**Background**

A group of model shops wants its own radio-controlled swamp airboat: a flat boat driven by a propeller in the air and steered by air rudders. Customers will run it on ponds, flooded grass and reed beds, where water propellers tangle. The shops repair boats at the counter and already stock packs and small spares.

**Goals**

- Two channels: throttle and steering.
- Propeller speed of 20,000 rpm under load, from an 11.1 V pack.
- At least 3 minutes at full throttle.
- Rudders that turn at least 25° each way.
- Afloat at rest in 20 mm of water.
- Still afloat with the hull holed and flooded.
- A cage round the propeller: a 40 mm ball pushed at its sides or top must not reach the blades.
- The boat will be picked up by its cage.
- The look of a working swamp boat, with a passenger's seat and a raised driver's seat.
- Pack changed without tools. Cage, rudders and propeller replaced with hand tools.

**Constraints**

- 3,000 boats a year.
- Ex-works cost of at most €90, with tooling spread over three years.
- At most 530 × 210 × 220 mm, to suit the shops' cartons.
- At most 900 g ready to run.
- Outdoors in fresh water, 0 to 45 °C. Radio and pack must stay dry in spray and after a capsize.
- The motor's mounting must hold 9.5 N of thrust, because owners fit stronger propellers.
- It must take the stocked pack: three lithium polymer cells, 850 mAh, 57 × 30 × 22 mm, with an XT30 plug.

## Design

Positions are in mm from the keel (z), the transom (y, bow negative) and the centreline (x, port positive).

## What the boat has to carry

- **Thrust:** 9.5 N forward at the motor, 84 mm above the cockpit floor. That is 9.5 × 0.084 = 0.8 N m into the deck.
- **Lifting:** a 900 g boat held at one point of the cage, 9 N.
- **Steering:** I expect about 6 N of thrust from the standard propeller, still to be tested. Over its 126 cm² disc that is a pressure of about 480 Pa in the slipstream.
- **Flooding:** closed foam must displace more than the boat's mass.

## Propeller and layout

The height limit sets the propeller, and the propeller sets the cage and the beam.

| Choice | Taken | Alternative | Why it loses |
|---|---|---|---|
| Propeller | 127 mm, three blades | 152 mm | With the same clearances the cage rises 25 mm to 222 mm, over the limit. Its feet move out to x 89, where a deck of 90.5 half-width has no room for sockets. |
| Rudders | Two, 43.5 mm chord | One of the same area, 87 mm chord | Twice the force at twice the lever needs about 0.14 N m; the servo gives 0.094 lasting. It also stands behind the 28 mm motor. |
| Radio and pack | Sealed well in the deck | Loose in the hull under a hatch | A holed hull would wet them, and they would take the foam's room. |
| Shells | Injection moulded | Hand-laid glass | About two hours a boat, some €50 of the €90. |

The motor sits on the forward face of its plate, so the propeller turns between the cage's two main hoops, at y −27 and −89.

## A hull that floats when holed

The flat bottom is about 172 mm wide. 740 cm³ over 17.2 × 34 cm sinks it 13 mm, so the boat needs about 14 mm of water with its strakes. The cockpit floor, at z 24, drains through a 106 mm notch in the transom.

Eight foam blocks and a sawn bow wedge fill 0.92 litres, which lifts 0.92 kg against 0.74. The wedge also backs the raked bow when it runs ashore.

Walls are 1.5 mm. The two shells have about 0.2 m² of skin, so each extra millimetre adds some 210 g; 2.5 mm would pass the mass limit. Nine rim screws and two at the transom close the joint on a bead of polyurethane.

## One seal over radio and pack

The well's coaming stands at z 42. The console lands on the floor when its 3 mm sponge gasket is squeezed to 2 mm. A 0.4 mm bevel inside its foot clears the fillet round the coaming by 0.5 mm; a square foot would clear it by only 0.1 mm, and could ride up on it. Two thumb screws hold it, so the pack comes out without tools. The pack stands on edge with 3 mm of air above it.

The speed controller lies outside the well. It loses an estimated 3.5 W, which a closed box would pass to pack and receiver. It is potted in a tray against water, with an aluminium spreader on top.

## The drive and its stand

A 2,300 rpm/V motor turns 2,300 × 11.1 = 25,500 rpm free, which leaves room for the drop to 20,000 under load. At an estimated 14 A it needs 14 × 0.00415 = 0.058 N m, against 0.06 N m lasting. That is too close for an estimate: current and winding heat must be measured at 45 °C, and a propeller of less pitch fitted if they are too high.

The thrust passes through these pieces, with an aluminium block between the motor plate and each stand plate:

- **Motor plate**, 2.5 mm aluminium: 9.5 × 58 / 4 = 138 N mm on the section through its holes, about 9 MPa; it yields at about 275.
- **Two stand plates**, 2 mm laminate loaded edgewise: about 1 MPa at the 32 mm foot, of some 100 that it bears.
- **Two nylon brackets**, each with two screws 20 mm apart: 0.4 / 0.02 = 20 N a screw at most. Over 4.7 mm of full thread that is 0.6 MPa of shear in the ABS, which takes some 20.

The plates lean inward by 6.5°, which braces the motor sideways.

## Thirteen rails and three hoops

Neighbouring rails leave gaps of up to about 30 mm. A 40 mm ball sinks about 6 mm between them, and the blades turn about 11 mm inside the nearest rail. With every second rail left out the ball would pass.

Ahead of the main hoops, twelve braces run in to the front hoop. They lie furthest apart at the main hoop, between the 78° brace and the one below it: 41 mm between centres, less 3 mm of bar, is 38 mm. The lowest pair passes 38 mm above the cockpit floor. Without the two braces at 12° the top would lie open 82 mm wide, and the ball would pass.

The two main hoops are 4 mm thick, on a 76 mm radius. Lifted at the crown, with no help from the feet, a hoop sees 9 × 76 / 2 = 342 N mm, or 54 MPa. That is too much for ABS, so the cage is glass-filled nylon. It is moulded as a front and a rear frame, which plug together with ten pegs and three screws. Its six feet stand in deck sockets, and four are cross-screwed.

## Steering from one servo

A 13 mm horn drives a 19.5 mm tiller on the starboard rudder. At 45° of servo the rudder turns asin(13 × sin 45° / 19.5) = 28°. Two tie rods carry the movement to the port rudder.

Each blade has about 42 cm² and takes 2 N at full rudder. At 17 mm from the axis the pair needs 0.07 N m. The servo's 0.05 N m lasting becomes 0.094 there, and its 0.15 N m stall becomes 0.28.

The 1.6 mm pushrod can carry 16 N at stall and would buckle near 19 N over its 181 mm. A saddle on the floor limits its bow sideways and up towards the propeller.

## What each piece is made of

| Pieces | Material | Process | What it asks of the shape |
|---|---|---|---|
| Hull, deck, console, gasket frame, seats, rudders | ABS | Injection moulded; some drilled | Even walls, draft, cored bosses |
| Cage frames, brackets, seat trestles, rod guide, potting tray | PA6-GF30 | Injection moulded; some drilled | Round bars parted at their middle; draft on the rest |
| Dummy controls | TPE | Injection moulded | All bars in one plane |
| Equipment, stand and transom plates | Phenolic laminate | Routed | Flat, rounded inside corners |
| Motor plate; heat spreader | Aluminium 6061-T6; 5052-H32 | Laser-cut | Flat |
| Mount blocks; pivot blocks | Aluminium 6061-T6 | Sawn; milled | Tapped holes from open faces |
| Pushrod, tie rods | Stainless steel 304 | Wire, cut and threaded | One joggle in the pushrod |
| Gasket; bow block | Foam | Die-cut; sawn | Plain outlines |
| Controller board | FR4 | Etched and placed | Bare corners on the tray's ledges |

Motor, propeller, servo, receiver, pack, connectors, ball links, the other seals and screws are bought.

## Leads past the propeller

The red supply lead carries a 30 A blade fuse, on the boat's side of the pack's plug. The controller limits current to 28 A, so a stalled propeller doesn't blow it. Supply and throttle leads leave the well through a sealed grommet. The three motor leads run along a cage rail, about 80 mm from the propeller's axis, and are tied before and behind the 63 mm blades.

## Building and repairing it

1. Glue the foam in, lay the sealant and screw the deck down, then the transom plate.
2. Fit the equipment plate with servo and receiver, then bellows, pushrod and guide.
3. Screw down the finished motor stand and fit the propeller.
4. Stand the rudders in the transom plate, lower the cage, drive its foot screws and fit the upper pins and tie rods.
5. Fit the controller and leads, the pack, and the console.

To change a cage, take off the console and the pack, which stand in the screwdriver's way, unplug the motor leads, cut the two ties on it, take out four screws and lift it off the rudder pins. Once the pushrod's link is off its ball, the rudders lift out too. The propeller is held by one M5 nut, and also comes out with the cage off.

## Check against the brief

| Target | Verdict |
|---|---|
| Two channels | Met |
| 20,000 rpm at 11.1 V | To be tested |
| 3 minutes at full throttle | Not shown; 0.85 Ah / 14 A gives 3.6 from a drained pack, but 2.9 with the usual fifth left in it. The propeller must then draw no more than 13.6 A |
| Rudders 25° | Met, 28° |
| 20 mm of water | To be tested; worked out at 14 mm |
| Afloat when flooded | Met on volume, 0.92 kg of lift for 0.74 kg |
| 40 mm ball, sides and top | Not shown between the two main hoops or ahead of them: unbent, the bars there stop the ball, but how far a push spreads the 3 mm rails and braces must be worked out, and they must be thickened if the ball reaches the blades; missed behind the main hoops, where the ball passes between the struts, until the mesh asked for below covers them |
| Lifted by the cage | Met by calculation for the main hoops held at the crown, 54 MPa against about 100 for damp nylon; their sides and feet, the rails, braces and struts to be tested |
| Two seats, driver's raised | Met, by 27 mm |
| Pack without tools; repairs with hand tools | Met |
| 3,000 a year | Met by the processes chosen |
| €90 | Not costed; moulded shells, flat routed plates and stock hobby parts serve it, but parts, labour and moulds, spread over 9,000 boats, must be priced before release |
| 530 × 210 × 220 mm | Met, about 477 × 189 × 197 |
| 900 g | Estimated at 740 g; to be weighed |
| 0 to 45 °C | To be tested, controller at 45 °C |
| Dry radio and pack | To be tested, in spray and after a capsize |
| 9.5 N of thrust | Met by calculation for the motor plate, stand plates and floor screws; the joints between them and bending of the deck's floor to be tested |
| Stocked pack | Met, drawn in the well at 57 × 30 × 22 mm with its XT30 plug |

One danger I don't accept: fingers pass between the rails, and a hand can enter through the open front hoop, so the pack must be unplugged before anyone reaches in. Before release, a mesh over the whole cage, front and rear included, must keep fingers from the blades, and thrust, running time and mass must be tested with it. Its front must unscrew, because the foot screws are driven through there. Still to be worked out are openings that stop a finger short of the blades, 11 mm inside the rails, and the mesh's way round the motor stand, the struts and the leads. The model doesn't have this mesh yet.

Trade-offs I accept:
- The XT30 plug is the only switch, and it lies under the console.
- The well's floor is below the water line, so it has no drain; water that gets in must be wiped out.
- The motor is open to spray.
- The front hoop's two feet are only located, not screwed.

Still open: with a 9.5 N propeller, full rudder needs about 0.11 N m, more than the servo can hold for long. That takes a servo with about 0.06 N m lasting, which the model doesn't have yet.

design.py (build123d, millimetres) builds the pieces and their assembly, and ends with product, the parts list, where each made piece names the folder of its shop programs. Its other words: bodies: what moves as one, the first standing still; joins: how the copies of a body hold; joints: a tree, each at 0 in the pose drawn; loops: pins that close a linkage; cables: drawn only; order: each copy with the way it comes from, and how far; show: about six seconds of the product at work; bends: pressed aside as the other moves; in_place: wound, tied or threaded where it sits; yearly: how many are made in a year; spec: the ratings, loads, sizes and flows of such a product; drives: what moves each axis. Part 1 of 3:

FILE: design.py
"""Radio-controlled airboat. Keel at z = 0, transom at y = 0, bow toward -y, port toward +x."""
import functools
from math import cos, hypot, radians, sin, tan

from build123d import *


# Shells
WALL = 1.5
DRAFT = 1
RIB, THIN_RIB = 1, 0.9
INSIDE_R = 0.8  # where two walls meet; their outside has one wall more
GUNWALE = 40
HALF_BEAM, BOW_HALF_BEAM = 90.5, 94.8
KNUCKLE_Y, BOW_CORNER_Y, STEM_Y = -291, -415.5, -425
CORNER_R, STEM_R, KNUCKLE_R = 8, 120, 150
SHEER_ANGLE = 6.3
SKIRT, RIM_R = 6.5, 2.5
FLOOR = 24
COCKPIT_HALF, COCKPIT_AFT, COCKPIT_FORE = 73, -16, -281
COCKPIT_LEAN, COCKPIT_FORE_LEAN, COCKPIT_R = 16, 26, 2
NOTCH_HALF, NOTCH_LEAN, NOTCH_R = 53, 27, 4
BOTTOM, FLARE, CHINE_R = 1.5, 4, 2.5
RAKE_Y, RAKE_ANGLE, RAKE_R = -328, 22, 120
STRAKE_X, STRAKE_W = 41, 3
GATE_PAD_D = 8
RIM_PLAY, SEALANT, SEALANT_LAP, DAB_D, DAB_H, DAB_LAP = 0.5, 0.8, 3.5, 7, 3.5, 3
DRAIN_X, DRAIN_Z, DRAIN_D = 72, 25, 6  # in the transom, above the water line
SIDE_SCREWS = [(side * 81, y) for y in (-10.5, -141.5, -273) for side in (-1, 1)]
BOW_SCREWS = [(-84, -405), (84, -405), (0, -413.5)]
RIM_SCREWS = SIDE_SCREWS + BOW_SCREWS
RECESS_D, RECESS_DEEP, PAD_D = 4.8, 2, 7
BOW_RECESS_DEEP = 5.5  # it keeps the hull's bow bosses short enough to core
LOW_BOSS, PILLAR_D, PILLAR_BORE, PILLAR_STEP, TIE_RIB_L = 13, 5.6, 3, 30, 8  # along the sides and the transom, hollow pillars of the deck reach down to low bosses of the hull
FOAM_T, SIDE_FOAM, MID_FOAM = 19, (41, 258), (70, 38)  # with the bow block 0.92 litres, 1.2 times the boat's mass
SIDE_FOAM_AT, MID_FOAM_Y, FORE_FOAM_AT = (56.5, -175.5), (-39, -91, -129.5, -281), (36, -324)
BOW_BLOCK_W, BOW_BLOCK_L, BOW_BLOCK_Y = 160, 55, -377.5

# Screws and their holes
TAP_D, TAP_PILOT, TAP_CLEAR, BOSS_D = 2.2, 1.7, 2.6, 4.4
TAP_SHORT, TAP_LONG, TAP_TRANSOM, TAP_SIDE = 6.5, 9.5, 22, 32
FLOOR_PILOT_DEEP = 7.5
M2, M2_CORE, M2_CLEAR, M3, M3_CORE, M3_CLEAR = 2, 1.6, 2.4, 3, 2.5, 3.4
INSERT_D, INSERT_L = 4, 4

# Equipment well and console
WELL_Y, WELL_W, WELL_L, WELL_R = -204, 65, 103, 2
COAMING, WELL_FLOOR, WELL_FLOOR_T = 42, 5.7, 2.2
POST_D, POST_Y, POST_BLEND, PLATE_SCREW_X = 7, 49, 1, 28
LEDGE_Y, LEDGE_W = 40, 4
PLATE_Z, PLATE_T, PLATE_W, PLATE_L = 21, 1.5, 63, 101
PLATE_TOP = PLATE_Z + PLATE_T
LEAD_CORNER = 9
SLOT_W, SLOT_L, SLOT_PITCH = 2.5, 12, 14
GROMMET_X, GROMMET_Z, GROMMET_HOLE, GROMMET_BORE, GROMMET_D, GROMMET_LIP, GROMMET_GROOVE, GROMMET_BARB = 18, 33, 12, 8, 16, 2, 1.5, 0.8  # the hole lets an XT30 plug through
BELLOWS_HOLE, BELLOWS_D, BELLOWS_L, BELLOWS_BORE, BELLOWS_THROAT, BELLOWS_BARB = 10, 13, 14, 1.55, 7.6, 1.2
NECK_SQUEEZE = 0.3  # a side, on the necks of grommet and bellows in their holes
BELLOWS_INBOARD = 2  # its hole lies in the middle of the pushrod's swing
GASKET_T, GASKET_SQUEEZE, GASKET_W, GASKET_TAB = 3, 1, 3.2, 9.6
GASKET_SEAT = COAMING + GASKET_T - GASKET_SQUEEZE
FRAME_H, FRAME_WALL, FRAME_LIP, FRAME_PIP_Y, BOND_LINE = 5, 1.2, 1.5, 20, 0.1  # the frame that backs the gasket
TUBE_D, STILT_D, STILT_IN, STILT_Y = 6, 1.8, 2, 40
CONSOLE_W, CONSOLE_L, CONSOLE_TOP, CONSOLE_R = 73.5, 111.5, 60, 2.5
FOOT_BEVEL = 0.4  # inside the console's foot, clear of the fillet round the coaming
FIN_H, FIN_FORE, FIN_RAKE, FIN_R, FIN_ROOT_T, FIN_TIP_T = 14, -5, 16, 3, 1.7, 1.3
ARCH_PLAY, ARCH_LEAN = 0.5, 4
SIDE_HOLE_X = 29.5
SIDE_HOLE_DEEP = 2.5
KNOB_D, KNOB_H, KNOB_SCREW_L = 10, 5, 25

# Seats
FRONT_SEAT_Y, REAR_SEAT_Y, TRESTLE_H = -233.5, -178.5, 27
SEAT_W, SEAT_H, PAN_Z, PAN_L, SEAT_LEAN = 35, 42, 2.5, 28, 10
BUCKET_R, SEAT_TOP_R, SEAT_LIP, SEAT_WING, SEAT_WING_TOP, SEAT_HOLLOW_R = 5.5, 18, 4.5, 8, 2.5, 7
FEET_X, FEET_Y, FOOT_D = 22, 16, 5.4
PEG_L, PEG_HOLE, TRESTLE_IN, PIP_D, GATE_RELIEF = 2.4, 3.2, 5, 2, 0.6
LEG_D, RUNG_D, RUNGS, SIDE_RUNGS, SHOE_D, SHOE_H = 3, 2.2, (13, 23), (6, 20), 4.6, 1
LEVERS_X, LEVERS_Y, LEVERS_L, LEVERS_PEGS = 22, -233, 30, 20
LEVER_D, LEVER_HOLE, LEVER_KNOB_D, LEVER_H = 2, 2.2, 3.6, 23
GRAB_H, GRAB_R = 18, 4

# Cage
HOOP_D, ROD_D = 4, 3.2
HOOP_R, HOOP_Z, MID_HOOP_Y, REAR_HOOP_Y = 76, 118, -89, -27
NOSE_R, NOSE_Z, NOSE_Y = 34, 119, -123
SOCKET_TOP, SOCKET_D, SPIGOT_D, SPIGOT_L = 40.5, 8, 4.5, 8
SOCKET_BORE, SOCKET_MOUTH = 5, 6  # ISO 273 medium on the spigots, so that all six feet drop in at once
COLLAR_D, COLLAR_H = 7, 1.2
FOOT_SCREW_L, FOOT_SCREW_Z, FOOT_PAD, FOOT_PAD_W = 6.5, 36.5, 4.4, 3.6  # a screw through socket and spigot locks each foot of the main hoops
REAR_FOOT_ANGLE, MID_FOOT_ANGLE, FOOT_TILT = 50, 65, 10  # each axis rises forward, clear over the coaming and the foredeck
RAIL_ANGLES, RAIL_LEVELS, SCREWED_LEVEL = (25.5, 51, 74), (81, 50), 110
BRACE_ANGLES, BRACE_LEVELS = (12, 34, 56, 78), (93, 64)  # close enough to stop a 40 mm ball, and clear of the crown's screw
RAIL_TIP_D, SCREWED_TIP_D, RAIL_DRAFT = 2.8, 3.4, 0.5  # the rails taper to leave the mould
RAIL_COLLAR_D, RAIL_COLLAR_L = 4.2, 6
STUB_L, RAIL_PEG_D, RAIL_PEG_HOLE, RAIL_PEG_L = 2.5, 1.5, 1.8, 2
EYE_D, CAGE_SCREW_D, CAGE_SCREW_L, CAGE_PILOT, CAGE_CLEAR = 5.4, 1.7, 9.5, 1.3, 2
BAR_Y, BAR_Z, BAR_L = 2, 148, 88
BAR_SHOULDER_D, BAR_SHOULDER_L, BAR_FLAT, BAR_FLAT_L = 5.2, 1.5, 1.4, 3.4  # they place and clock the pivot blocks
TOP_STRUT_ANGLE, TOP_STRUT_X, KNEE_X, KNEE_Z = 12, 21, 30, 141

# Motor stand and drive
STAND_X, STAND_Y, STAND_LEAN, STAND_T = 40, -33, 6.5, 2
BRACKET_L, BRACKET_BASE, BRACKET_T, BRACKET_H, BRACKET_TOE = 32, 3, 4.5, 17, 51
BRACKET_SCREW_X, BRACKET_SCREW_PITCH = 47.5, 20
STAND_HOLES = [(-10.5, 8), (0, 12), (10.5, 8)]
STAND_Z = FLOOR + BRACKET_BASE
MOTOR_Y, MOTOR_Z, MOTOR_PLATE_T, MOTOR_PLATE_HUB, MOTOR_PLATE_BORE = -49, 108, 2.5, 27, 7
BLOCK_T, BLOCK_L, BLOCK_H, BLOCK_SIDE_PITCH, BLOCK_END_PITCH, BLOCK_TAP_DEEP = 5, 12, 18, 6, 12.5, 5
BLOCK_UP = (MOTOR_Z - STAND_Z) / cos(radians(STAND_LEAN))
BELL_D, MOTOR_H, MOTOR_BASE_D, MOTOR_BASE_T, STATOR_D, STATOR_L = 27.9, 17.2, 25.6, 3, 22, 5  # outrunner 2205
SHAFT_D, SHAFT_L, PROP_SEAT_D = 5, 13, 11
MOTOR_HOLES = [(8, 0), (-8, 0), (0, 9.5), (0, -9.5)]
PROP_ANGLE, PROP_HUB_D, PROP_HUB_T = 5, 13, 6
BLADE_ROOT, BLADE_TIP = 5, 63.3
BLADE = [(8, 2.6, 33), (11.5, 2.1, 32), (14, 1.7, 29), (15, 1.4, 26), (14.5, 1.2, 23), (12.5, 1, 20), (9.5, 0.85, 17.5), (5, 0.7, 15)]  # chord, thickness and angle, at even steps from root to tip

# Steering
SERVO_X, SERVO_Y, SERVO_RANGE = -8, -172, 45
SERVO_L, SERVO_W, SERVO_EARS, SERVO_EAR_T, SERVO_PITCH, SERVO_AXIS = 22.8, 12.2, 32.3, 2.5, 27.8, 6.1  # 9 g micro servo
SERVO_UP, SERVO_DOWN, SERVO_COLLAR_D, SERVO_COLLAR_H, SPLINE_D, SPLINE_H = 6.8, 15.9, 11.6, 4, 4.8, 3
SERVO_MID, SERVO_HOLE = SERVO_AXIS - SERVO_L / 2, 2.3
HORN_R, HORN_T, HORN_TOP = 13, 1.5, 15
BALL_D, BALL_STAND, STUD_L = 4, 3.5, 5
STUD_TAP_DEEP, STUD_DRILL_DEEP = 6, 7.5
LINK_EYE_D, LINK_T, LINK_D, LINK_L, LINK_ROOT, TIE_LINK_L = 6.5, 2.6, 3.2, 8.5, 4, 18
PUSHROD_D, JOGGLE_Y, JOGGLE_ANGLE, JOGGLE_R, TIE_ROD_D, TIE_ROD_ROOT = 1.6, -120, 32, 3, 2, 10
GUIDE_Y, GUIDE_PITCH, GUIDE_W, GUIDE_H, GUIDE_SLOT = -68, 15, 6, 10, 3.8
RUDDER_X, RUDDER_Y, RUDDER_CHORD, RUDDER_FOOT, RUDDER_HEAD = 36.5, 9, 43.5, 34, 139
RUDDER_HEEL, RUDDER_TAPER_Z, RUDDER_ROOT_T, RUDDER_EDGE_T, STOCK_D = 24, 68, 3.6, 1.4, 4.4
TIE_ARM, TILLER_ARM, TILLER_T, TILLER_END_D, STUD_BOSS_L = 18, 19.5, 2.5, 5, 9
PIN_D, PIN_L, PIN_IN, PIN_BORE, PIN_SEAT, PIN_MOUTH, END_PLAY = 2, 14, 7, 2.1, 2.05, 2.9, 0.8
TRANSOM_T, TRANSOM_TIP_R, TRANSOM_FORE, TRANSOM_HALF, TRANSOM_SCREW = 2, 4, -13, 22, (18.5, -9.5)
PIVOT_BLOCK, PIVOT_LUG_T, PIVOT_LUG_R, BAR_BORE = 8, 2.5, 3.5, 4.2
PIVOT_BLOCK_H, SET_SCREW_L = 9, 3
HORN_BALL = (SERVO_X - HORN_R, SERVO_Y, PLATE_TOP + HORN_TOP - HORN_T - BALL_STAND)
TILLER_BALL = (TILLER_ARM - RUDDER_X, RUDDER_Y, RUDDER_FOOT - BALL_STAND)
UPPER_TIE_Z, LOWER_TIE_Z = RUDDER_HEAD + BALL_STAND, RUDDER_FOOT - BALL_STAND
STOCK_FOOT, STOCK_HEAD = FLOOR + TRANSOM_T + 0.1, BAR_Z - PIVOT_BLOCK / 2 - END_PLAY

# Electrics
BATTERY, BATTERY_AT, HOOK_AND_LOOP_T, TAPE_T = (22, 57, 30), (-16.5, -223.5), 3, 1
RECEIVER, RECEIVER_AT, TIE_W, TIE_T, TIE_HEAD = (12, 32, 19), (17, -235), 2.5, 1, (5, 3.6, 4.7)
RADIO_GRIP, AERIAL_H, AERIAL_L, RELIEF_TIE_IN = 0.04, 12, 18, 4.8
ESC_AT, SLEEVE_L, SLEEVE_T = (58, -140), 68, 0.3  # the sleeve as shrunk
BOARD_W, BOARD_L, BOARD_MID, BOARD_T, BOARD_R, BOARD_PARTS_H = 23.4, 58, 3, 1.6, 1, 6.5
SPREADER_W, SPREADER_L, SPREADER_T, THERMAL_PAD_T = 20, 46, 1, 0.5
SUPPLY_PADS, PHASE_PADS = [(7, -23), (2, -23)], [(-7.4, 29), (0, 29), (7.4, 29)]
SIGNAL_PAD, SIGNAL_PITCH = (-6, -23.5), 3.6
RESERVOIR_AT, RESERVOIR, CHOKE_AT, CHOKE = (6.9, -6.1), (6.6, 6.6, 5.9), (-3.4, -16), (4, 4, 2)  # the board's two tall parts
SUPPLY_HOLE, PHASE_HOLE, SIGNAL_HOLE = 2.15, 1.75, 0.6
TRAY_WALL, TRAY_SIDE_GAP, TRAY_END_GAP, TRAY_LEDGE, TRAY_STOP_X, TRAY_STOP_PLAY = 1, 0.6, 4, 0.8, 4.2, 0.3
TRAY_FOOT, TRAY_RIM = -BOARD_PARTS_H - TRAY_WALL, BOARD_T + THERMAL_PAD_T + SPREADER_T
BOARD_Z = FLOOR + TAPE_T + SLEEVE_T - TRAY_FOOT
XT30, XT30_X, XT30_Y, XT30_Z = (10.2, 20, 5.2), 7, -190, 48  # above the coaming, where fingers reach it
FUSE, FUSE_BLADE, FUSE_PITCH, FUSE_CLIP, FUSE_Y = (5.1, 12.3, 19.1), (0.65, 6.5, 5.2), 9.3, (4.6, 18, 8), -234  # ATO blade fuse, beside the pack
FUSE_AT = Vector(RECEIVER_AT[0] - RECEIVER[0] / 2 - HOOK_AND_LOOP_T - FUSE_CLIP[0] / 2, FUSE_Y, XT30_Z - FUSE_PITCH / 2)
FUSE_PAD = (6, 12)  # hook-and-loop parks the fuse on the receiver's side
RADIO_PLUG, RADIO_PITCH, RADIO_PLUG_IN, RADIO_PLUGS_Y = (7.9, 2.6, 14), 2.54, 6, (9.5, 12.5)  # standard servo plug
BULLET_D, BULLET_L, BULLET_Z, BULLET_TILT = 4.4, 22, 98, 45
POWER_WIRE, PHASE_WIRE, FLAT_WIRE = 3, 2, 1.1  # 16, 20 and 26 AWG
SUPPLY_WAYS, THROTTLE_WAYS, BUNDLE_D = [(-1.7, -0.6), (1.7, -0.6)], [(-1.4, 2), (0, 2), (1.4, 2)], 6.6  # where the leads lie in the grommet
RAIL_TIE_Y, MOTOR_TIE_X = -40, 20.5  # the motor's leads are tied twice behind the propeller

ON_BASE = (Align.CENTER, Align.CENTER, Align.MIN)
HANGING = (Align.CENTER, Align.CENTER, Align.MAX)
SIDES = (-1, 1)
FAR, UNDER = 130, -40  # beyond the boat's side, and below its keel


def slope(angle):
    return tan(radians(angle))


def deck_height(y):
    return GUNWALE + max(KNUCKLE_Y - y, 0) * slope(SHEER_ANGLE)


def on_hoop(radius, centre_z, y, angle):
    return Vector(radius * sin(radians(angle)), y, centre_z + radius * cos(radians(angle)))


def rod(a, b, d, end_d=None):
    """A round bar from a to b, tapered if it has a second diameter."""
    way = Vector(b) - Vector(a)
    base = Plane(a, z_dir=way)
    return Solid.make_cone(d / 2, end_d / 2, way.length, base) if end_d else Solid.make_cylinder(d / 2, way.length, base)


def boss(x, y, root, tip, d, draft=DRAFT):
    """An upright boss, d across at its tip and wider at its root by the draft."""
    return rod((x, y, root), (x, y, tip), d + 2 * abs(tip - root) * slope(draft), d)


def rounded_outline(corners):
    """A face through corners (x, y, radius); a corner with no radius stays sharp."""
    with BuildSketch(mode=Mode.PRIVATE) as outline:
        turn = sum(a[0] * b[1] - b[0] * a[1] for a, b in zip(corners, corners[1:] + corners[:1]))
        Polygon(*[c[:2] for c in (corners if turn > 0 else corners[::-1])], align=None)
        for x, y, *radius in corners:
            if radius and radius[0] > 0:
                fillet(outline.vertices().sort_by_distance((x, y, 0))[0], radius[0])
    return outline.sketch


def mirrored(half):
    """The corners of one side, followed by those of the other."""
    return half + [(-x, *rest) for x, *rest in half[::-1] if x]


def leaning_prism(corners, level, low, high, lean):
    """A prism from low to high whose outline is corners at level; it narrows upward by lean."""
    outline = offset(rounded_outline(corners), (level - low) * slope(lean), kind=Kind.INTERSECTION, mode=Mode.PRIVATE)
    return extrude(Plane.XY.offset(low) * outline, high - low, taper=lean, mode=Mode.PRIVATE)


def across(corners, half=FAR):
    """A side profile (y, z, radius) drawn right across the boat."""
    return extrude(Plane.YZ * rounded_outline(corners), half, both=True, mode=Mode.PRIVATE)


def along(corners, aft, fore):
    """A cross section (x, z, radius) drawn forward from aft to fore."""
    return extrude(Plane.XZ.offset(-aft) * rounded_outline(corners), aft - fore, mode=Mode.PRIVATE)


def plan(inset, bow_inset=0.0):
    """The boat's outline from above, moved in by inset, and at the bow by bow_inset more."""
    bow, radius = inset + bow_inset, CORNER_R - inset
    return mirrored([(HALF_BEAM - inset, -inset, radius), (HALF_BEAM - inset, KNUCKLE_Y, KNUCKLE_R + inset),
                     (BOW_HALF_BEAM - bow, BOW_CORNER_Y + bow, radius), (0, STEM_Y + bow, STEM_R - inset)])


def sheer_line(drop, aft):
    """The deck's top line from the side, lowered by drop, with all that lies under it."""
    top, end = GUNWALE - drop, STEM_Y - 45
    return [(aft, UNDER), (aft, top), (KNUCKLE_Y, top, KNUCKLE_R + drop), (end, deck_height(end) - drop), (end, UNDER)]


@functools.cache
def below_sheer(drop):
    """All that lies lower than drop under the deck's top line and under the notch in the transom."""
    top, sill, joint = GUNWALE - drop, FLOOR - drop, COCKPIT_AFT - 5
    foot = NOTCH_HALF + drop * slope(45 - NOTCH_LEAN / 2)
    lip = foot + (top - sill) * slope(NOTCH_LEAN)
    with BuildPart(mode=Mode.PRIVATE) as region:
        add(across(sheer_line(drop, joint)))
        add(along(mirrored([(FAR, UNDER), (FAR, top), (lip, top, max(NOTCH_R - drop, 1)), (foot, sill, NOTCH_R + drop)]), 45, joint))
    return region.part


@functools.cache
def deck_body(inset):
    """The solid under the deck's skin, inset below its show face."""
    sill, top = FLOOR - inset, GUNWALE + 5
    rise, grow = top - sill, inset * slope(45 - COCKPIT_LEAN / 2)
    half, aft, fore = COCKPIT_HALF + grow, COCKPIT_AFT + grow, COCKPIT_FORE - grow
    with BuildPart(mode=Mode.PRIVATE) as cockpit:
        add(along(mirrored([(half, sill), (half + rise * slope(COCKPIT_LEAN), top)]), 0, KNUCKLE_Y - 10))
        add(across([(aft, sill), (aft + rise * slope(COCKPIT_LEAN), top), (fore - rise * slope(COCKPIT_FORE_LEAN), top), (fore, sill)]), mode=Mode.INTERSECT)
        fillet(cockpit.edges().group_by(Axis.Z)[1], COCKPIT_R + 1 + inset)
        fillet(cockpit.faces().sort_by(Axis.Z)[0].edges(), INSIDE_R + inset)
    with BuildPart(mode=Mode.PRIVATE) as top_side:
        add(across(sheer_line(inset, 10)))
        add(cockpit.part, mode=Mode.SUBTRACT)
        fillet([e for e in top_side.edges() if e.bounding_box().max.X < HALF_BEAM and e.center().X > -HALF_BEAM and e.center().Z > GUNWALE - inset - 0.1], COCKPIT_R - inset)
    with BuildPart(mode=Mode.PRIVATE) as body:
        add(leaning_prism(plan(inset), GUNWALE - SKIRT, 10, 60, DRAFT))
        add(below_sheer(inset), mode=Mode.INTERSECT)
        sides = [f for f in body.faces() if abs(f.normal_at().Z - sin(radians(DRAFT))) < 1e-3]
        edges = [e for f in sides for e in f.edges() if e.center().Z > 11]
        fillet([e for e in edges if edges.count(e) == 1], RIM_R - inset)
        add(top_side.part, mode=Mode.INTERSECT)
    return body.part


@functools.cache
def below_skirt():
    """All that lies under the deck's skirt and outside it."""
    return below_sheer(SKIRT) - leaning_prism(plan(2 * WALL), GUNWALE - SKIRT, UNDER - 1, 60, DRAFT)


def bottom_line(inset):
    """The hull's bottom from the side, raised by inset, with all that lies above it."""
    heel, end = RAKE_Y + inset * slope(RAKE_ANGLE / 2), STEM_Y - 20
    return [(20, 80), (20, BOTTOM + inset), (heel, BOTTOM + inset, RAKE_R - inset), (end, BOTTOM + inset + (heel - end) * slope(RAKE_ANGLE)), (end, 80)]


@functools.cache
def hull_body(inset):
    """The solid inside the hull's skin, inset from its show face; it runs on above the rim."""
    level, top = GUNWALE - WALL - SEALANT, 60
    bow_rise = deck_height(BOW_CORNER_Y) - GUNWALE
    corners = plan(WALL + RIM_PLAY + inset, bow_rise * slope(FLARE + DRAFT))
    outline = offset(rounded_outline(corners), (top - level) * slope(FLARE), kind=Kind.INTERSECTION, mode=Mode.PRIVATE)
    with BuildPart(mode=Mode.PRIVATE) as body:
        extrude(Plane.XY.offset(top) * outline, top + 1, dir=(0, 0, -1), taper=FLARE)
        add(across(bottom_line(inset)), mode=Mode.INTERSECT)
        edges = [e for f in body.faces() if f.normal_at().Z < -0.5 for e in f.edges()]
        fillet([e for e in edges if edges.count(e) == 1], CHINE_R - inset)
    return body.part


def rim_seat(y):
    """Height of the face that a rim screw's head bears on."""
    return deck_height(y) - (RECESS_DEEP if y > KNUCKLE_Y else BOW_RECESS_DEEP)


TRANSOM_SCREWS = [(side * TRANSOM_SCREW[0], TRANSOM_SCREW[1]) for side in SIDES]
LOW_BOSSES, BOW_BOSSES = [(x, y, LOW_BOSS) for x, y in SIDE_SCREWS + TRANSOM_SCREWS], [(x, y, rim_seat(y) - WALL) for x, y in BOW_SCREWS]
HULL_BOSSES = LOW_BOSSES + BOW_BOSSES
PILLARS = [(x, y, rim_seat(y) - WALL, PILLAR_STEP) for x, y in SIDE_SCREWS] + [(x, y, FLOOR - WALL, FLOOR - WALL) for x, y in TRANSOM_SCREWS]  # place, root, and where the bore widens
DRAIN_WAY = Vector(0, cos(radians(FLARE)), -sin(radians(FLARE)))
DRAIN_AT = Vector(DRAIN_X, -WALL - RIM_PLAY - (GUNWALE - WALL - SEALANT - DRAIN_Z) * slope(FLARE), DRAIN_Z)


def tie_rib(x, y, way, root, tip):
    """A rib from the axis of a boss, that way to the wall beside it."""
    with BuildPart(mode=Mode.PRIVATE) as rib:
        with BuildSketch(Plane((x, y, tip), x_dir=way, z_dir=(0, 0, root - tip))):
            Rectangle(TIE_RIB_L, THIN_RIB, align=(Align.MIN, Align.CENTER))
        extrude(amount=abs(root - tip), taper=-DRAFT / 2)
    return rib.part


def hull_moulding():
    with BuildPart(mode=Mode.PRIVATE) as hull:
        add(hull_body(0))
        strake_end = BOW_CORNER_Y + 6
        with BuildPart(mode=Mode.PRIVATE) as strakes:
            for side in SIDES:
                x = side * STRAKE_X
                add(along([(x - STRAKE_W / 4, 0), (x + STRAKE_W / 4, 0), (x + STRAKE_W / 2, 45), (x - STRAKE_W / 2, 45)], COCKPIT_AFT, STEM_Y))
            add(across(bottom_line(-BOTTOM)), mode=Mode.INTERSECT)
            add(across([(COCKPIT_AFT, 45), (COCKPIT_AFT - 8, -1), (strake_end + 45, -1), (strake_end, deck_height(BOW_CORNER_Y) - 18), (strake_end, 45)]), mode=Mode.INTERSECT)
        add(strakes.part)
        add(boss(0, WELL_Y, BOTTOM + WALL / 2, 0, GATE_PAD_D, 45))  # pad for the sprue
        add(hull_body(WALL), mode=Mode.SUBTRACT)
        add(below_sheer(WALL + SEALANT), mode=Mode.INTERSECT)
        with BuildPart(mode=Mode.PRIVATE) as bosses:
            for x, y, mouth in HULL_BOSSES:
                add(boss(x, y, 0, mouth, BOSS_D, DRAFT / 2))
            add([tie_rib(x, y, (x, 0, 0), 0, LOW_BOSS - DAB_H) for x, y in SIDE_SCREWS])
            add([tie_rib(x, y, (0, 1, 0), 0, LOW_BOSS - DAB_H) for x, y in TRANSOM_SCREWS])
            add(hull_body(WALL / 2), mode=Mode.INTERSECT)
        add(bosses.part)
        for x, y, mouth in HULL_BOSSES:  # each is cored right down to the bottom that it stands on
            floor = max(bow_room(y)[0], BOTTOM + WALL)
            add(boss(x, y, mouth, floor, TAP_PILOT - (2 * (mouth - floor) - TAP_LONG) * slope(DRAFT / 2), DRAFT / 2), mode=Mode.SUBTRACT)
    return hull.part


def make_hull():
    with BuildPart() as hull:
        add(hull_moulding())
        add(rod(DRAIN_AT + DRAIN_WAY, DRAIN_AT - DRAIN_WAY * 2 * WALL, DRAIN_D), mode=Mode.SUBTRACT)
    return hull.part


def make_sealant():
    """A 3 mm bead, laid in the corner inside the deck's skirt: the hull's rim beds in it, and it fills the lap between the two."""
    with BuildPart() as bead:
        add(deck_body(WALL))
        add(below_sheer(WALL + SEALANT + SEALANT_LAP), mode=Mode.SUBTRACT)
        add(hull_body(WALL), mode=Mode.SUBTRACT)
        add(hull_body(0) & below_sheer(WALL + SEALANT), mode=Mode.SUBTRACT)
    return bead.part


def make_boss_sealant(lap):
    """The collar of sealant that closes a screw's hole, where a boss of the hull meets the deck. It laps up a pillar's end; at the bow it lies under a wide pad."""
    with BuildPart() as dab:
        add(rod((0, 0, -DAB_H), (0, 0, 0), BOSS_D + 1.2, DAB_D))
        add(boss(0, 0, -DAB_H, 0, BOSS_D + 0.1, DRAFT / 2), mode=Mode.SUBTRACT)
        if lap:
            Cylinder(DAB_D / 2, lap, align=ON_BASE)
            add(boss(0, 0, lap, 0, PILLAR_D + 0.05, DRAFT / 2), mode=Mode.SUBTRACT)
    return dab.part


def bow_room(y):
    """Heights of the raked bottom and of the foredeck, inside the hull."""
    heel = RAKE_Y + WALL * slope(RAKE_ANGLE / 2)
    return BOTTOM + WALL + (heel - y) * slope(RAKE_ANGLE), deck_height(y) - WALL


def make_bow_block():
    """A wedge of firm foam between the raked bottom and the foredeck: it floats the bow, and backs it when it runs ashore."""
    aft, fore = (BOW_BLOCK_Y + end * BOW_BLOCK_L / 2 for end in (1, -1))
    with BuildPart() as block:
        add(across([*[(aft, z) for z in bow_room(aft)], *[(fore, z) for z in bow_room(fore)[::-1]]], BOW_BLOCK_W / 2))
    return block.part


def foot_screws(y, angle):
    """Both feet of a main hoop, each with the way that its screw's head faces: inboard, forward by angle, and a little up."""
    return [(Vector(side * HOOP_R, y, FOOT_SCREW_Z), Vector(-side * cos(radians(angle)), -sin(radians(angle)), slope(FOOT_TILT)).normalized()) for side in SIDES]


REAR_FEET, MID_FEET = foot_screws(REAR_HOOP_Y, REAR_FOOT_ANGLE), foot_screws(MID_HOOP_Y, MID_FOOT_ANGLE)
SOCKETS = [(side * x, y) for x, y in ((HOOP_R, REAR_HOOP_Y), (HOOP_R, MID_HOOP_Y), (NOSE_R, NOSE_Y)) for side in SIDES]
BRACKET_SCREWS = [(side * BRACKET_SCREW_X, STAND_Y + end * BRACKET_SCREW_PITCH / 2) for side in SIDES for end in SIDES]
GUIDE_SCREWS = [(TILLER_BALL[0] + side * GUIDE_PITCH / 2, GUIDE_Y) for side in SIDES]
FLOOR_SCREWS = BRACKET_SCREWS + GUIDE_SCREWS
POSTS = [(0, WELL_Y + end * POST_Y) for end in SIDES]
PLATE_SCREWS = [(side * PLATE_SCREW_X, WELL_Y) for side in SIDES]
WELL_AFT = WELL_Y + WELL_L / 2
GROMMET_PORT, BELLOWS_PORT = (GROMMET_X, GROMMET_Z), (HORN_BALL[0] + BELLOWS_INBOARD, HORN_BALL[2])


def well_tub(grow, rounded=True):
    """The room in the equipment well, grown by grow at its walls, and in proportion at its thicker floor."""
    with BuildPart(mode=Mode.PRIVATE) as tub:
        with BuildSketch(Plane.XY.offset(COAMING)):
            with Locations((0, WELL_Y)):
                RectangleRounded(WELL_W + 2 * grow, WELL_L + 2 * grow, WELL_R + grow)
        extrude(amount=grow * WELL_FLOOR_T / WALL + COAMING - WELL_FLOOR, dir=(0, 0, -1), taper=DRAFT)
        if rounded:
            fillet(tub.faces().sort_by(Axis.Z)[0].edges(), INSIDE_R + grow)
    return tub.part


def well_room():
    """The well, less its two posts: each is joined to the end wall over its whole width, and blends into wall and floor."""
    with BuildPart(mode=Mode.PRIVATE) as room:
        add(well_tub(0, rounded=False))
        for end in SIDES:
            with BuildSketch(Plane((0, WELL_Y + end * POST_Y, COAMING), x_dir=(0, end, 0), z_dir=(0, 0, -1))):
                with Locations((POST_D / 2, 0)):
                    SlotCenterToCenter(POST_D, POST_D)
            extrude(amount=COAMING, taper=-DRAFT / 2, mode=Mode.SUBTRACT)
        upright = [e for e in room.edges() if e.bounding_box().size.Z > WALL]
        fillet([e for e in upright if abs(e.center().X) < POST_D and abs(e.center().Y - WELL_Y) > POST_Y + 1], POST_BLEND)
        fillet(room.faces().sort_by(Axis.Z)[0].edges(), INSIDE_R)
    return room.part


def on_well_foot(edge):
    """Whether the well's wall meets the cockpit floor at this edge, above it or below."""
    x, y, z = edge.center()
    return abs(x) < CONSOLE_W / 2 and abs(y - WELL_Y) < CONSOLE_L / 2 and min(abs(z - FLOOR), abs(z - FLOOR + WALL)) < 1e-3


def well_ports(aft):
    """The holes for the leads and the pushrod, through the aft wall of the well."""
    return [rod((x, WELL_AFT - 1, z), (x, aft, z), d) for (x, z), d in ((GROMMET_PORT, GROMMET_HOLE), (BELLOWS_PORT, BELLOWS_HOLE))]


def foot_pad(at, way):
    """A rib up the side of a socket, with a flat square to its screw."""
    with BuildPart(mode=Mode.PRIVATE) as pad:
        grow = (FOOT_SCREW_Z - FLOOR + WALL) * slope(DRAFT / 2)
        with BuildSketch(Plane((at.X, at.Y, FLOOR - WALL), x_dir=(way.X, way.Y, 0), z_dir=(0, 0, 1))):
            Rectangle(FOOT_PAD + FOOT_PAD_W * way.Z + grow, FOOT_PAD_W + 2 * grow, align=(Align.MIN, Align.CENTER))
        extrude(amount=SOCKET_TOP - FLOOR + WALL, taper=DRAFT / 2)
        split(bisect_by=Plane(at + way * FOOT_PAD, z_dir=way), keep=Keep.BOTTOM)
    return pad.part


def deck_moulding():
    with BuildPart(mode=Mode.PRIVATE) as deck:
        add(deck_body(0))
        add(deck_body(WALL), mode=Mode.SUBTRACT)
        add(below_skirt(), mode=Mode.SUBTRACT)

        # Equipment well: a coaming above the floor and a closed tub below it
        spread = WALL + (COAMING - FLOOR + WALL / 2) * slope(DRAFT)
        with BuildSketch(Plane.XY.offset(FLOOR - WALL / 2)):
            with Locations((0, WELL_Y)):
                RectangleRounded(WELL_W + 2 * spread, WELL_L + 2 * spread, WELL_R + spread)
        extrude(amount=COAMING - FLOOR + WALL / 2, taper=DRAFT)
        add(split(well_tub(WALL), Plane.XY.offset(FLOOR - WALL / 2), Keep.BOTTOM, mode=Mode.PRIVATE))
        fillet([e for e in deck.edges() if on_well_foot(e)], INSIDE_R)
        add(well_room(), mode=Mode.SUBTRACT)
        with BuildPart(mode=Mode.PRIVATE) as furniture:
            for x, y in PLATE_SCREWS:
                add(boss(x, y, 0, PLATE_Z, BOSS_D, DRAFT / 2))
            for y in (WELL_Y - LEDGE_Y, WELL_Y, WELL_Y + LEDGE_Y):  # ledges under the plate
                for side in SIDES:
                    with BuildSketch(Plane.XY.offset(WELL_FLOOR - 1)):
                        with Locations((side * WELL_W / 2, y)):
                            Rectangle(2 * LEDGE_W, RIB + 0.3)
                    extrude(amount=PLATE_Z - WELL_FLOOR + 1, taper=DRAFT / 2)
            add(well_tub(WALL / 2), mode=Mode.INTERSECT)
        add(furniture.part)
        with Locations(*[(x, y, COAMING) for x, y in POSTS]):
            Cylinder(INSERT_D / 2, INSERT_L, align=HANGING, mode=Mode.SUBTRACT)
        add([boss(x, y, COAMING, WELL_FLOOR + 1, M3 + 0.1, DRAFT / 2) for x, y in POSTS], mode=Mode.SUBTRACT)
        add([boss(x, y, PLATE_Z, WELL_FLOOR + 1, TAP_PILOT - 0.2, DRAFT / 2) for x, y in PLATE_SCREWS], mode=Mode.SUBTRACT)
        add(well_ports(WELL_AFT + 3), mode=Mode.SUBTRACT)

        # Sockets for the cage's feet, drafted away from the wall that they pass through
        middle = deck_body(WALL / 2)
        add(Part([boss(x, y, FLOOR - WALL, SOCKET_TOP, SOCKET_D, DRAFT / 2) for x, y in SOCKETS]) - middle)
        add(Part([foot_pad(*foot) for foot in REAR_FEET + MID_FEET]) - middle)
        undersides = [boss(x, y, GUNWALE, FLOOR - WALL / 3, SOCKET_D + 0.8) for x, y in SOCKETS if abs(x) > COCKPIT_HALF]
        pads = [boss(x, y, deck_height(y) + 1, rim_seat(y) - WALL, PAD_D) for x, y in RIM_SCREWS]
        add(Part(undersides + pads) & middle)
        add([boss(x, y, root + WALL / 2, LOW_BOSS, PILLAR_D, DRAFT / 2) for x, y, root, _ in PILLARS])
        add(Part([tie_rib(x, y, (-x, 0, 0), rim_seat(y) - WALL / 2, FLOOR + WALL) for x, y in SIDE_SCREWS if y < COCKPIT_AFT]) & middle)
        add([boss(x, y, LOW_BOSS, step, PILLAR_BORE, DRAFT / 2) for x, y, _, step in PILLARS], mode=Mode.SUBTRACT)
        add([boss(x, y, GUNWALE + 1, FLOOR + WALL, SOCKET_BORE, DRAFT / 2) for x, y in SOCKETS], mode=Mode.SUBTRACT)
        add([rod((x, y, SOCKET_TOP - 1), (x, y, SOCKET_TOP), SOCKET_BORE, SOCKET_MOUTH) for x, y in SOCKETS], mode=Mode.SUBTRACT)

        # Sunk seats of the rim screws
        add([boss(x, y, deck_height(y) + 1, rim_seat(y), RECESS_D, DRAFT / 2) for x, y in RIM_SCREWS], mode=Mode.SUBTRACT)
        with Locations(*[(x, y, rim_seat(y)) for x, y in RIM_SCREWS]):
            Hole(TAP_CLEAR / 2, GUNWALE - PILLAR_STEP)

        with Locations(*[(x, y, FLOOR) for x, y in TRANSOM_SCREWS]):  # these two draw the deck down on the transom
            Hole(TAP_CLEAR / 2, 2 * WALL)

        # Blind bosses under the floor keep the hull closed
        add([boss(x, y, FLOOR - WALL / 2, FLOOR - FLOOR_PILOT_DEEP - WALL, BOSS_D) for x, y in FLOOR_SCREWS])
        with Locations(*[(x, y, FLOOR) for x, y in FLOOR_SCREWS]):
            Cylinder(TAP_PILOT / 2, FLOOR_PILOT_DEEP, align=HANGING, mode=Mode.SUBTRACT)
    return deck.part


def make_deck():
    with BuildPart() as deck:
        add(deck_moulding())
        add([rod(at, at + way * (FOOT_PAD + 1), CAGE_CLEAR) for at, way in REAR_FEET + MID_FEET], mode=Mode.SUBTRACT)
    return deck.part


def plate_outline():
    """The equipment plate's edge, counter-clockwise: a bay at each post, and a cut corner for the servo's lead."""
    x, y, bay, deep = PLATE_W / 2, PLATE_L / 2, POST_D / 2 + 1, POST_Y - POST_D / 2 - 1
    return [(x, -y, 2), (x, y - LEAD_CORNER, 2), (x - LEAD_CORNER, y, 2), (bay, y, 1), (bay, deep, 3), (-bay, deep, 3), (-bay, y, 1),
            (-x, y, 2), (-x, -y, 2), (-bay, -y, 1), (-bay, -deep, 3), (bay, -deep, 3), (bay, -y, 1)]


SERVO_SCREWS = [(SERVO_X, SERVO_Y + SERVO_MID + end * SERVO_PITCH / 2) for end in SIDES]
SERVO_WINDOW = (SERVO_X, SERVO_Y + SERVO_MID - WELL_Y, SERVO_W + 0.8, SERVO_L + 1, 1)  # long enough to tip the case in, lead first
TIE_SLOTS = [(RECEIVER_AT[0] + side * SLOT_PITCH / 2, RECEIVER_AT[1] - WELL_Y, SLOT_W, SLOT_L, 1) for side in SIDES]


def make_equipment_plate():
    with BuildPart() as plate:
        extrude(rounded_outline(plate_outline()), PLATE_T)
        with BuildSketch():
            for x, y, wide, long, radius in [SERVO_WINDOW, *TIE_SLOTS]:
                with Locations((x, y)):
                    RectangleRounded(wide, long, radius)
            with Locations(*[(x, y - WELL_Y) for x, y in PLATE_SCREWS]):
                Circle(TAP_CLEAR / 2)
            with Locations(*[(x, y - WELL_Y) for x, y in SERVO_SCREWS]):
                Circle(SERVO_HOLE / 2)
        extrude(amount=PLATE_T, mode=Mode.SUBTRACT)
    return plate.part


SEAT_FEET = [(side * FEET_X / 2, end * FEET_Y / 2) for side in SIDES for end in SIDES]


def console_body(inset):
    """The console as a solid, from its lower edge at z = 0, inset from its show face."""
    with BuildPart(mode=Mode.PRIVATE) as body:
        with BuildSketch():
            RectangleRounded(CONSOLE_W - 2 * inset, CONSOLE_L - 2 * inset, CONSOLE_R + 0.7 - inset)
        extrude(amount=CONSOLE_TOP - FLOOR - inset, taper=DRAFT)
        fillet(body.edges().group_by(Axis.Z)[-1], max(CONSOLE_R - 0.5 - inset, 0.6))
    return body.part


def console_arches():
    """Openings in the console's aft wall, over the grommet and the bellows; both end below the gasket."""
    arches = []
    for (x, z), d in ((GROMMET_PORT, GROMMET_D), (BELLOWS_PORT, BELLOWS_D)):
        top, high = d / 2 + ARCH_PLAY, z + d / 2 + ARCH_PLAY - FLOOR
        foot = top + high * slope(ARCH_LEAN)
        arches.append(along([(x - foot, -1), (x + foot, -1), (x + top, high, d / 2), (x - top, high, d / 2)], CONSOLE_L, CONSOLE_L / 2 - 4))
    return arches


CONSOLE_POSTS = [(x, y - WELL_Y) for x, y in POSTS]


def make_console():
    """A shell of one even wall. Its skirt stops on the cockpit floor when the gasket has its squeeze."""
    high, seat, aft = CONSOLE_TOP - FLOOR, GASKET_SEAT - FLOOR, CONSOLE_L / 2 - CONSOLE_R - 1
    outer = lambda z: CONSOLE_W / 2 - z * slope(DRAFT)
    with BuildPart() as console:
        add(console_body(0))
        for side in SIDES:  # fins beside the rear seat
            root, tip = high - 2 * WALL, high + FIN_H
            with BuildPart(mode=Mode.PRIVATE) as fin:
                foot = outer(high) - FIN_ROOT_T
                section = [(outer(root), root), (outer(tip), tip), (outer(tip) - FIN_TIP_T, tip), (foot, high, INSIDE_R), (foot - WALL, high), (foot - WALL, root)]
                add(along([(side * x, *rest) for x, *rest in section], CONSOLE_L, -CONSOLE_L))
                add(across([(aft, root), (aft - (tip - root) * slope(2 * DRAFT), tip, FIN_R), (FIN_FORE + FIN_H * slope(FIN_RAKE), tip, FIN_R), (FIN_FORE - 2 * WALL * slope(FIN_RAKE), root)]), mode=Mode.INTERSECT)
            add(fin.part)
        add(console_body(WALL), mode=Mode.SUBTRACT)
        chamfer(console.faces().sort_by(Axis.Z)[0].inner_wires()[0].edges(), FOOT_BEVEL)
        add(console_arches(), mode=Mode.SUBTRACT)
        with BuildPart(mode=Mode.PRIVATE) as ribs:  # they tie the screw tubes to the end walls
            with BuildSketch(Plane.XY.offset(seat + FRAME_H)):
                with GridLocations(1, CONSOLE_L, 1, 2):
                    Rectangle(RIB, CONSOLE_L - 2 * POST_Y)
            extrude(amount=high - seat - FRAME_H, taper=-DRAFT / 2)
            add(console_body(WALL / 2), mode=Mode.INTERSECT)
        add(ribs.part)
        for x, y in CONSOLE_POSTS:  # tubes that carry the thumb screws down into the gasket frame
            add(boss(x, y, high - WALL / 2, seat + WALL, TUBE_D, DRAFT / 2))
            add(boss(x, y, high, seat + WALL, M3_CLEAR, DRAFT / 2), mode=Mode.SUBTRACT)
        with Locations((0, FRONT_SEAT_Y - WELL_Y, high)), Locations(*SEAT_FEET):
            Cylinder(LEG_D / 2, PEG_L - 0.3, align=ON_BASE)

        # All other holes are blind, so that the roof is tight
        blind = [(x, REAR_SEAT_Y - WELL_Y + y, PEG_HOLE, TRESTLE_IN + GATE_RELIEF + 0.3) for x, y in SEAT_FEET]  # with room for the trestles' gates
        blind += [(0, FRONT_SEAT_Y - WELL_Y, FOOT_D, GATE_RELIEF)]  # room for the seat's gate
        blind += [(LEVERS_X, LEVERS_Y - WELL_Y + end * LEVERS_PEGS / 2, LEVER_HOLE, PEG_L + 0.3) for end in SIDES]
        blind += [(side * SIDE_HOLE_X, 0, M3_CLEAR, SIDE_HOLE_DEEP) for side in SIDES]  # two spare screw holes
        for x, y, d, deep in blind:
            add(boss(x, y, high - WALL / 2, high - deep - FRAME_WALL, d + 2 * FRAME_WALL))
            add(boss(x, y, high, high - deep, d, DRAFT / 2), mode=Mode.SUBTRACT)
    return console.part


def gasket_outlines():
    """The gasket's edge, which the console's skirt locates, and its window, with a tab over each post; counter-clockwise. The coaming lies under its middle."""
    inset = WALL + (GASKET_SEAT - FLOOR) * slope(DRAFT) + BOND_LINE
    x, y, tab = CONSOLE_W / 2 - inset, CONSOLE_L / 2 - inset, GASKET_TAB / 2
    half = [(tab, POST_Y - tab, tab - 0.2), (tab, y - GASKET_W, 1), (x - GASKET_W, y - GASKET_W, 1.5)]
    return mirrored([(x, -y, 1.3), (x, y, 1.3)]), mirrored([(a, -b, r) for a, b, r in half] + half[::-1])


def frame_pip():
    """Where the gasket frame is gated: on its lip, on the port side."""
    return max(gasket_outlines()[0])[0] - GASKET_W - 2 * BOND_LINE - PIP_D / 2, FRAME_PIP_Y


def make_gasket_frame():
    """Bonded into the console all round. Its flange, from z = 0 up, backs the whole gasket; with the skirt, its lip makes the gasket's groove."""
    edge, window = gasket_outlines()
    wide, long = (2 * (half - GASKET_W - BOND_LINE) for half in max(edge)[:2])
    with BuildPart() as frame:
        extrude(rounded_outline(edge), FRAME_H, taper=DRAFT)
        with BuildSketch(Plane.XY.offset(WALL)):
            RectangleRounded(*[2 * (half - FRAME_WALL - 0.1) for half in max(edge)[:2]], 0.6)
        extrude(amount=FRAME_H, taper=-DRAFT, mode=Mode.SUBTRACT)
        extrude(rounded_outline(window), FRAME_H, mode=Mode.SUBTRACT)
        with BuildSketch() as lip:
            RectangleRounded(wide, long, 1.5)
            RectangleRounded(wide - 2 * RIB, long - 2 * RIB, 0.5, mode=Mode.SUBTRACT)
            Rectangle(GASKET_TAB + 3, CONSOLE_L, mode=Mode.SUBTRACT)
        extrude(lip.sketch, -FRAME_LIP)
        with BuildSketch():
            RectangleRounded(wide + RIB, long + RIB, 1.5)
            RectangleRounded(wide - 2 * RIB, long - 2 * RIB, 0.5, mode=Mode.SUBTRACT)
        extrude(amount=WALL)
        add(boss(*frame_pip(), WALL, -FRAME_LIP, PIP_D))
        for x, y in [(side * (max(edge)[0] - STILT_IN), end * STILT_Y) for side in SIDES for end in SIDES]:  # four stilts stop against the console's roof
            add(boss(x, y, WALL / 2, CONSOLE_TOP - WALL - GASKET_SEAT, STILT_D, DRAFT / 2))
        for x, y in CONSOLE_POSTS:  # sockets for the console's tubes
            add(boss(x, y, WALL / 2, FRAME_H, TUBE_D + 2 * (BOND_LINE + FRAME_WALL)))
            add(boss(x, y, FRAME_H, WALL, TUBE_D + 2 * BOND_LINE, 2 * DRAFT), mode=Mode.SUBTRACT)
        with Locations(*CONSOLE_POSTS):
            Hole(M3_CLEAR / 2)
    return frame.part


def make_gasket():
    """Stuck in the frame's groove, and drawn at its free thickness: the coaming squeezes it by a third."""
    edge, window = gasket_outlines()
    with BuildPart() as gasket:
        with BuildSketch():
            add(rounded_outline(edge))
            add(rounded_outline(window), mode=Mode.SUBTRACT)
            with Locations(*CONSOLE_POSTS):
                Circle(M3_CLEAR / 2, mode=Mode.SUBTRACT)
        extrude(amount=GASKET_T)
    return gasket.part


def seat_tub(inset):
    """The bucket that a seat is trimmed from, open at the front and the top."""
    low, top, back, fore = PAN_Z + inset, SEAT_H + 10, PAN_L / 2 - inset, -PAN_L
    half = SEAT_W / 2 - inset
    with BuildPart(mode=Mode.PRIVATE) as tub:
        add(across([(fore, low), (back + inset * slope(SEAT_LEAN), low), (back + (top - PAN_Z) * slope(SEAT_LEAN), top), (fore, top)]))
        add(along(mirrored([(half, low), (half + (top - low) * slope(2 * DRAFT), top)]), PAN_L, fore), mode=Mode.INTERSECT)
        fillet([e for e in tub.edges() if e.center().Y > fore + 1 and e.center().Z < top - 1], BUCKET_R - inset)
    return tub.part


def seat_trim():
    """All that lies under the seat's rim: wings from the side, a round top from the front."""
    back = lambda z: PAN_L / 2 + (z - PAN_Z) * slope(SEAT_LEAN)
    lip, top, half = PAN_Z + SEAT_LIP, SEAT_H + 2, SEAT_W / 2 + 1.5
    with BuildPart(mode=Mode.PRIVATE) as trim:
        add(across([(-PAN_L / 2 - 0.7, -10), (-PAN_L / 2 + 0.7, lip - 1, 3), (back(lip) - SEAT_WING, lip + 1, SEAT_HOLLOW_R), (back(top) - SEAT_WING_TOP, top), (2 * PAN_L, top), (2 * PAN_L, -10)]))
        add(along(mirrored([(half + 4, -10), (half - 0.5, SEAT_H, SEAT_TOP_R)]), 2 * PAN_L, -PAN_L), mode=Mode.INTERSECT)
    return trim.part

def make_seat():
    with BuildPart() as seat:
        add(seat_tub(0))
        for x, y in SEAT_FEET:
            add(boss(x, y, PAN_Z + WALL / 2, 0, FOOT_D))
        add(boss(0, 0, PAN_Z + WALL / 2, 0, PIP_D, 3 * DRAFT))  # gate pip
        for side in SIDES:  # runners between the feet
            with BuildSketch(Plane.XY.offset(PAN_Z + WALL / 2)):
                with Locations((side * FEET_X / 2, 0)):
                    Rectangle(RIB + 0.2, FEET_Y)
            extrude(amount=PAN_Z, dir=(0, 0, -1), taper=DRAFT)
        add(seat_tub(WALL), mode=Mode.SUBTRACT)
        add(seat_trim(), mode=Mode.INTERSECT)
        with Locations(*SEAT_FEET):
            Cylinder(PEG_HOLE / 2, PEG_L, align=ON_BASE, mode=Mode.SUBTRACT)
    return seat.part


def make_trestle():
    """One of the two ladder frames under the rear seat; its side rungs point to -y, and meet the other's halfway."""
    with BuildPart() as trestle:
        with Locations(*[(side * FEET_X / 2, 0, 0) for side in SIDES]):
            Cylinder(SHOE_D / 2, SHOE_H, align=ON_BASE)
            with Locations((0, 0, -TRESTLE_IN)):
                Cylinder(LEG_D / 2, TRESTLE_IN + TRESTLE_H + PEG_L, align=ON_BASE)
        for z in RUNGS:
            add(rod((-FEET_X / 2, 0, z), (FEET_X / 2, 0, z), RUNG_D))
        for x, z in [(side * FEET_X / 2, z) for side in SIDES for z in SIDE_RUNGS]:
            add(rod((x, 0, z), (x, -FEET_Y / 2, z), RUNG_D + FEET_Y * slope(DRAFT), RUNG_D))
    return trestle.part


def make_levers():
    """The driver's grab loop and two levers on one foot bar."""
    bar_z, aft = LEG_D / 2, LEVERS_L / 2 - 2
    with BuildPart() as levers:
        add(rod((0, -LEVERS_L / 2, bar_z), (0, LEVERS_L / 2, bar_z), LEG_D))
        with BuildLine(Plane.YZ) as loop:
            FilletPolyline((aft, bar_z), (aft - 1, GRAB_H), (1, GRAB_H), (-4, bar_z), radius=GRAB_R)
        with BuildSketch(Plane(loop.line @ 0, z_dir=loop.line % 0)):
            Circle(LEVER_D / 2)
        sweep(path=loop.line)
        for foot, knob in ((-7, -7), (-10.5, -14)):
            add(rod((0, foot, bar_z), (0, knob, LEVER_H), LEVER_D))
            with Locations((0, knob, LEVER_H)):
                Sphere(LEVER_KNOB_D / 2)
        for end in SIDES:
            add(rod((0, end * LEVERS_PEGS / 2, bar_z / 2), (0, end * LEVERS_PEGS / 2, -PEG_L), LEVER_D))
    return levers.part


def hoop(radius, centre_z, y):
    """An arch on two legs, each with a collar and a spigot for its socket."""
    with BuildPart(mode=Mode.PRIVATE) as arch:
        with BuildLine(Plane.XZ.offset(-y)) as path:
            Line((-radius, SOCKET_TOP), (-radius, centre_z))
            ThreePointArc((-radius, centre_z), (0, centre_z + radius), (radius, centre_z))
            Line((radius, centre_z), (radius, SOCKET_TOP))
        with BuildSketch(Plane((-radius, y, SOCKET_TOP))):
            Circle(HOOP_D / 2)
        sweep(path=path.line)
        with Locations(*[(side * radius, y, SOCKET_TOP) for side in SIDES]):
            Cylinder(COLLAR_D / 2, COLLAR_H, align=ON_BASE)
            Cylinder(SPIGOT_D / 2, SPIGOT_L, align=HANGING)
        chamfer(arch.edges().group_by(Axis.Z)[0], 0.5)
    return arch.part


PEGGED_RAILS = [(side * p.X, p.Z) for side in SIDES for p in [*[on_hoop(HOOP_R, HOOP_Z, 0, a) for a in RAIL_ANGLES], *[Vector(HOOP_R, 0, z) for z in RAIL_LEVELS]]]
SCREWED_RAILS = [(-HOOP_R, SCREWED_LEVEL), (0, HOOP_Z + HOOP_R), (HOOP_R, SCREWED_LEVEL)]
BRACES = [(on_hoop(HOOP_R, HOOP_Z, MID_HOOP_Y, side * a), on_hoop(NOSE_R, NOSE_Z, NOSE_Y, side * a)) for side in SIDES for a in BRACE_ANGLES] + [
    (Vector(side * HOOP_R, MID_HOOP_Y, z), Vector(side * NOSE_R, NOSE_Y, z)) for side in SIDES for z in BRACE_LEVELS]
STRUTS = [(on_hoop(HOOP_R, HOOP_Z, REAR_HOOP_Y, side * TOP_STRUT_ANGLE), Vector(side * TOP_STRUT_X, BAR_Y, BAR_Z)) for side in SIDES] + [
    (Vector(side * HOOP_R, REAR_HOOP_Y, SCREWED_LEVEL), Vector(side * KNEE_X, BAR_Y, KNEE_Z)) for side in SIDES]
RAIL_END = MID_HOOP_Y + STUB_L


def cage_front_moulding():
    with BuildPart(mode=Mode.PRIVATE) as cage:
        add(hoop(HOOP_R, HOOP_Z, MID_HOOP_Y))
        add(hoop(NOSE_R, NOSE_Z, NOSE_Y))
        for a, b in BRACES:
            add(rod(a, b, ROD_D))
        for x, z in PEGGED_RAILS:  # sockets for the rails' pegs
            add(rod((x, MID_HOOP_Y, z), (x, RAIL_END, z), ROD_D))
            add(rod((x, RAIL_END - RAIL_PEG_L - 0.3, z), (x, RAIL_END, z), RAIL_PEG_HOLE), mode=Mode.SUBTRACT)
        for x, z in SCREWED_RAILS:  # eyes for the three screws
            add(rod((x, MID_HOOP_Y - STUB_L, z), (x, RAIL_END, z), EYE_D))
            add(rod((x, MID_HOOP_Y - STUB_L, z), (x, RAIL_END, z), CAGE_CLEAR), mode=Mode.SUBTRACT)
    return cage.part


def rail_pilots():
    """The holes in the tips of the three screwed rails."""
    return [rod((x, RAIL_END - 1, z), (x, RAIL_END + CAGE_SCREW_L - STUB_L, z), CAGE_PILOT) for x, z in SCREWED_RAILS]


def cage_rear_moulding():
    spread = 2 * (REAR_HOOP_Y - RAIL_END) * slope(RAIL_DRAFT)
    with BuildPart(mode=Mode.PRIVATE) as cage:
        add(hoop(HOOP_R, HOOP_Z, REAR_HOOP_Y))
        for x, z in PEGGED_RAILS:
            add(rod((x, REAR_HOOP_Y, z), (x, RAIL_END, z), RAIL_TIP_D + spread, RAIL_TIP_D))
            add(rod((x, RAIL_END, z), (x, RAIL_END - RAIL_PEG_L, z), RAIL_PEG_D))
            add(rod((x, REAR_HOOP_Y, z), (x, REAR_HOOP_Y - RAIL_COLLAR_L, z), RAIL_COLLAR_D + 2 * RAIL_COLLAR_L * slope(DRAFT), RAIL_COLLAR_D))
        for x, z in SCREWED_RAILS:
            add([rod((x, REAR_HOOP_Y, z), (x, REAR_HOOP_Y + end * STUB_L, z), EYE_D, EYE_D - 2 * STUB_L * slope(2 * DRAFT)) for end in SIDES])
            add(rod((x, REAR_HOOP_Y, z), (x, RAIL_END, z), SCREWED_TIP_D + spread, SCREWED_TIP_D))
        add(rail_pilots(), mode=Mode.SUBTRACT)
        add(rod((-BAR_L / 2, BAR_Y, BAR_Z), (BAR_L / 2, BAR_Y, BAR_Z), HOOP_D))
        chamfer([e for e in cage.edges().filter_by(GeomType.CIRCLE) if abs(abs(e.arc_center.X) - BAR_L / 2) < 1e-3 and e.arc_center.Y > 0], 0.5)
        for a, b in STRUTS:
            add(rod(a, b, ROD_D))
        for side in SIDES:  # the knees that carry the cross bar
            add(rod((side * KNEE_X, BAR_Y, KNEE_Z), (side * KNEE_X, BAR_Y, BAR_Z), ROD_D))
            with Locations((side * KNEE_X, BAR_Y, KNEE_Z)):
                Sphere(HOOP_D / 2 - 0.1)
        for side in SIDES:  # a shoulder for each pivot block, and a flat for its set screw
            shoulder = RUDDER_X - PIVOT_BLOCK / 2
            add(rod((side * (shoulder - BAR_SHOULDER_L), BAR_Y, BAR_Z), (side * shoulder, BAR_Y, BAR_Z), BAR_SHOULDER_D))
            with Locations((side * RUDDER_X, BAR_Y, BAR_Z + BAR_FLAT)):
                Box(BAR_FLAT_L, HOOP_D, HOOP_D, align=ON_BASE, mode=Mode.SUBTRACT)
        for x, z in SCREWED_RAILS:  # the rear eyes are cored
            add(rod((x, REAR_HOOP_Y + 2 * STUB_L, z), (x, REAR_HOOP_Y - 1, z), CAGE_CLEAR), mode=Mode.SUBTRACT)
    return cage.part


def drilled_frame(moulding, feet):
    with BuildPart() as cage:
        add(moulding)
        add([rod(at - way * SPIGOT_D, at + way * SPIGOT_D, CAGE_PILOT) for at, way in feet], mode=Mode.SUBTRACT)
    return cage.part


def make_cage_front():
    return drilled_frame(cage_front_moulding(), MID_FEET)


def make_cage_rear():
    return drilled_frame(cage_rear_moulding(), REAR_FEET)


def on_stand(out, up):
    """(x, z) of a point that lies out from the port stand plate's inner face and up along it."""
    lean = radians(STAND_LEAN)
    return STAND_X + out * cos(lean) - up * sin(lean), STAND_Z + out * sin(lean) + up * cos(lean)


def stand_place(side, out, y, up):
    """A place on either side of the stand, with z pointing outboard and y up the plate."""
    x, z = on_stand(out, up)
    return Plane((side * x, y, z), x_dir=(0, side, 0), z_dir=(side * cos(radians(STAND_LEAN)), 0, sin(radians(STAND_LEAN)))).location
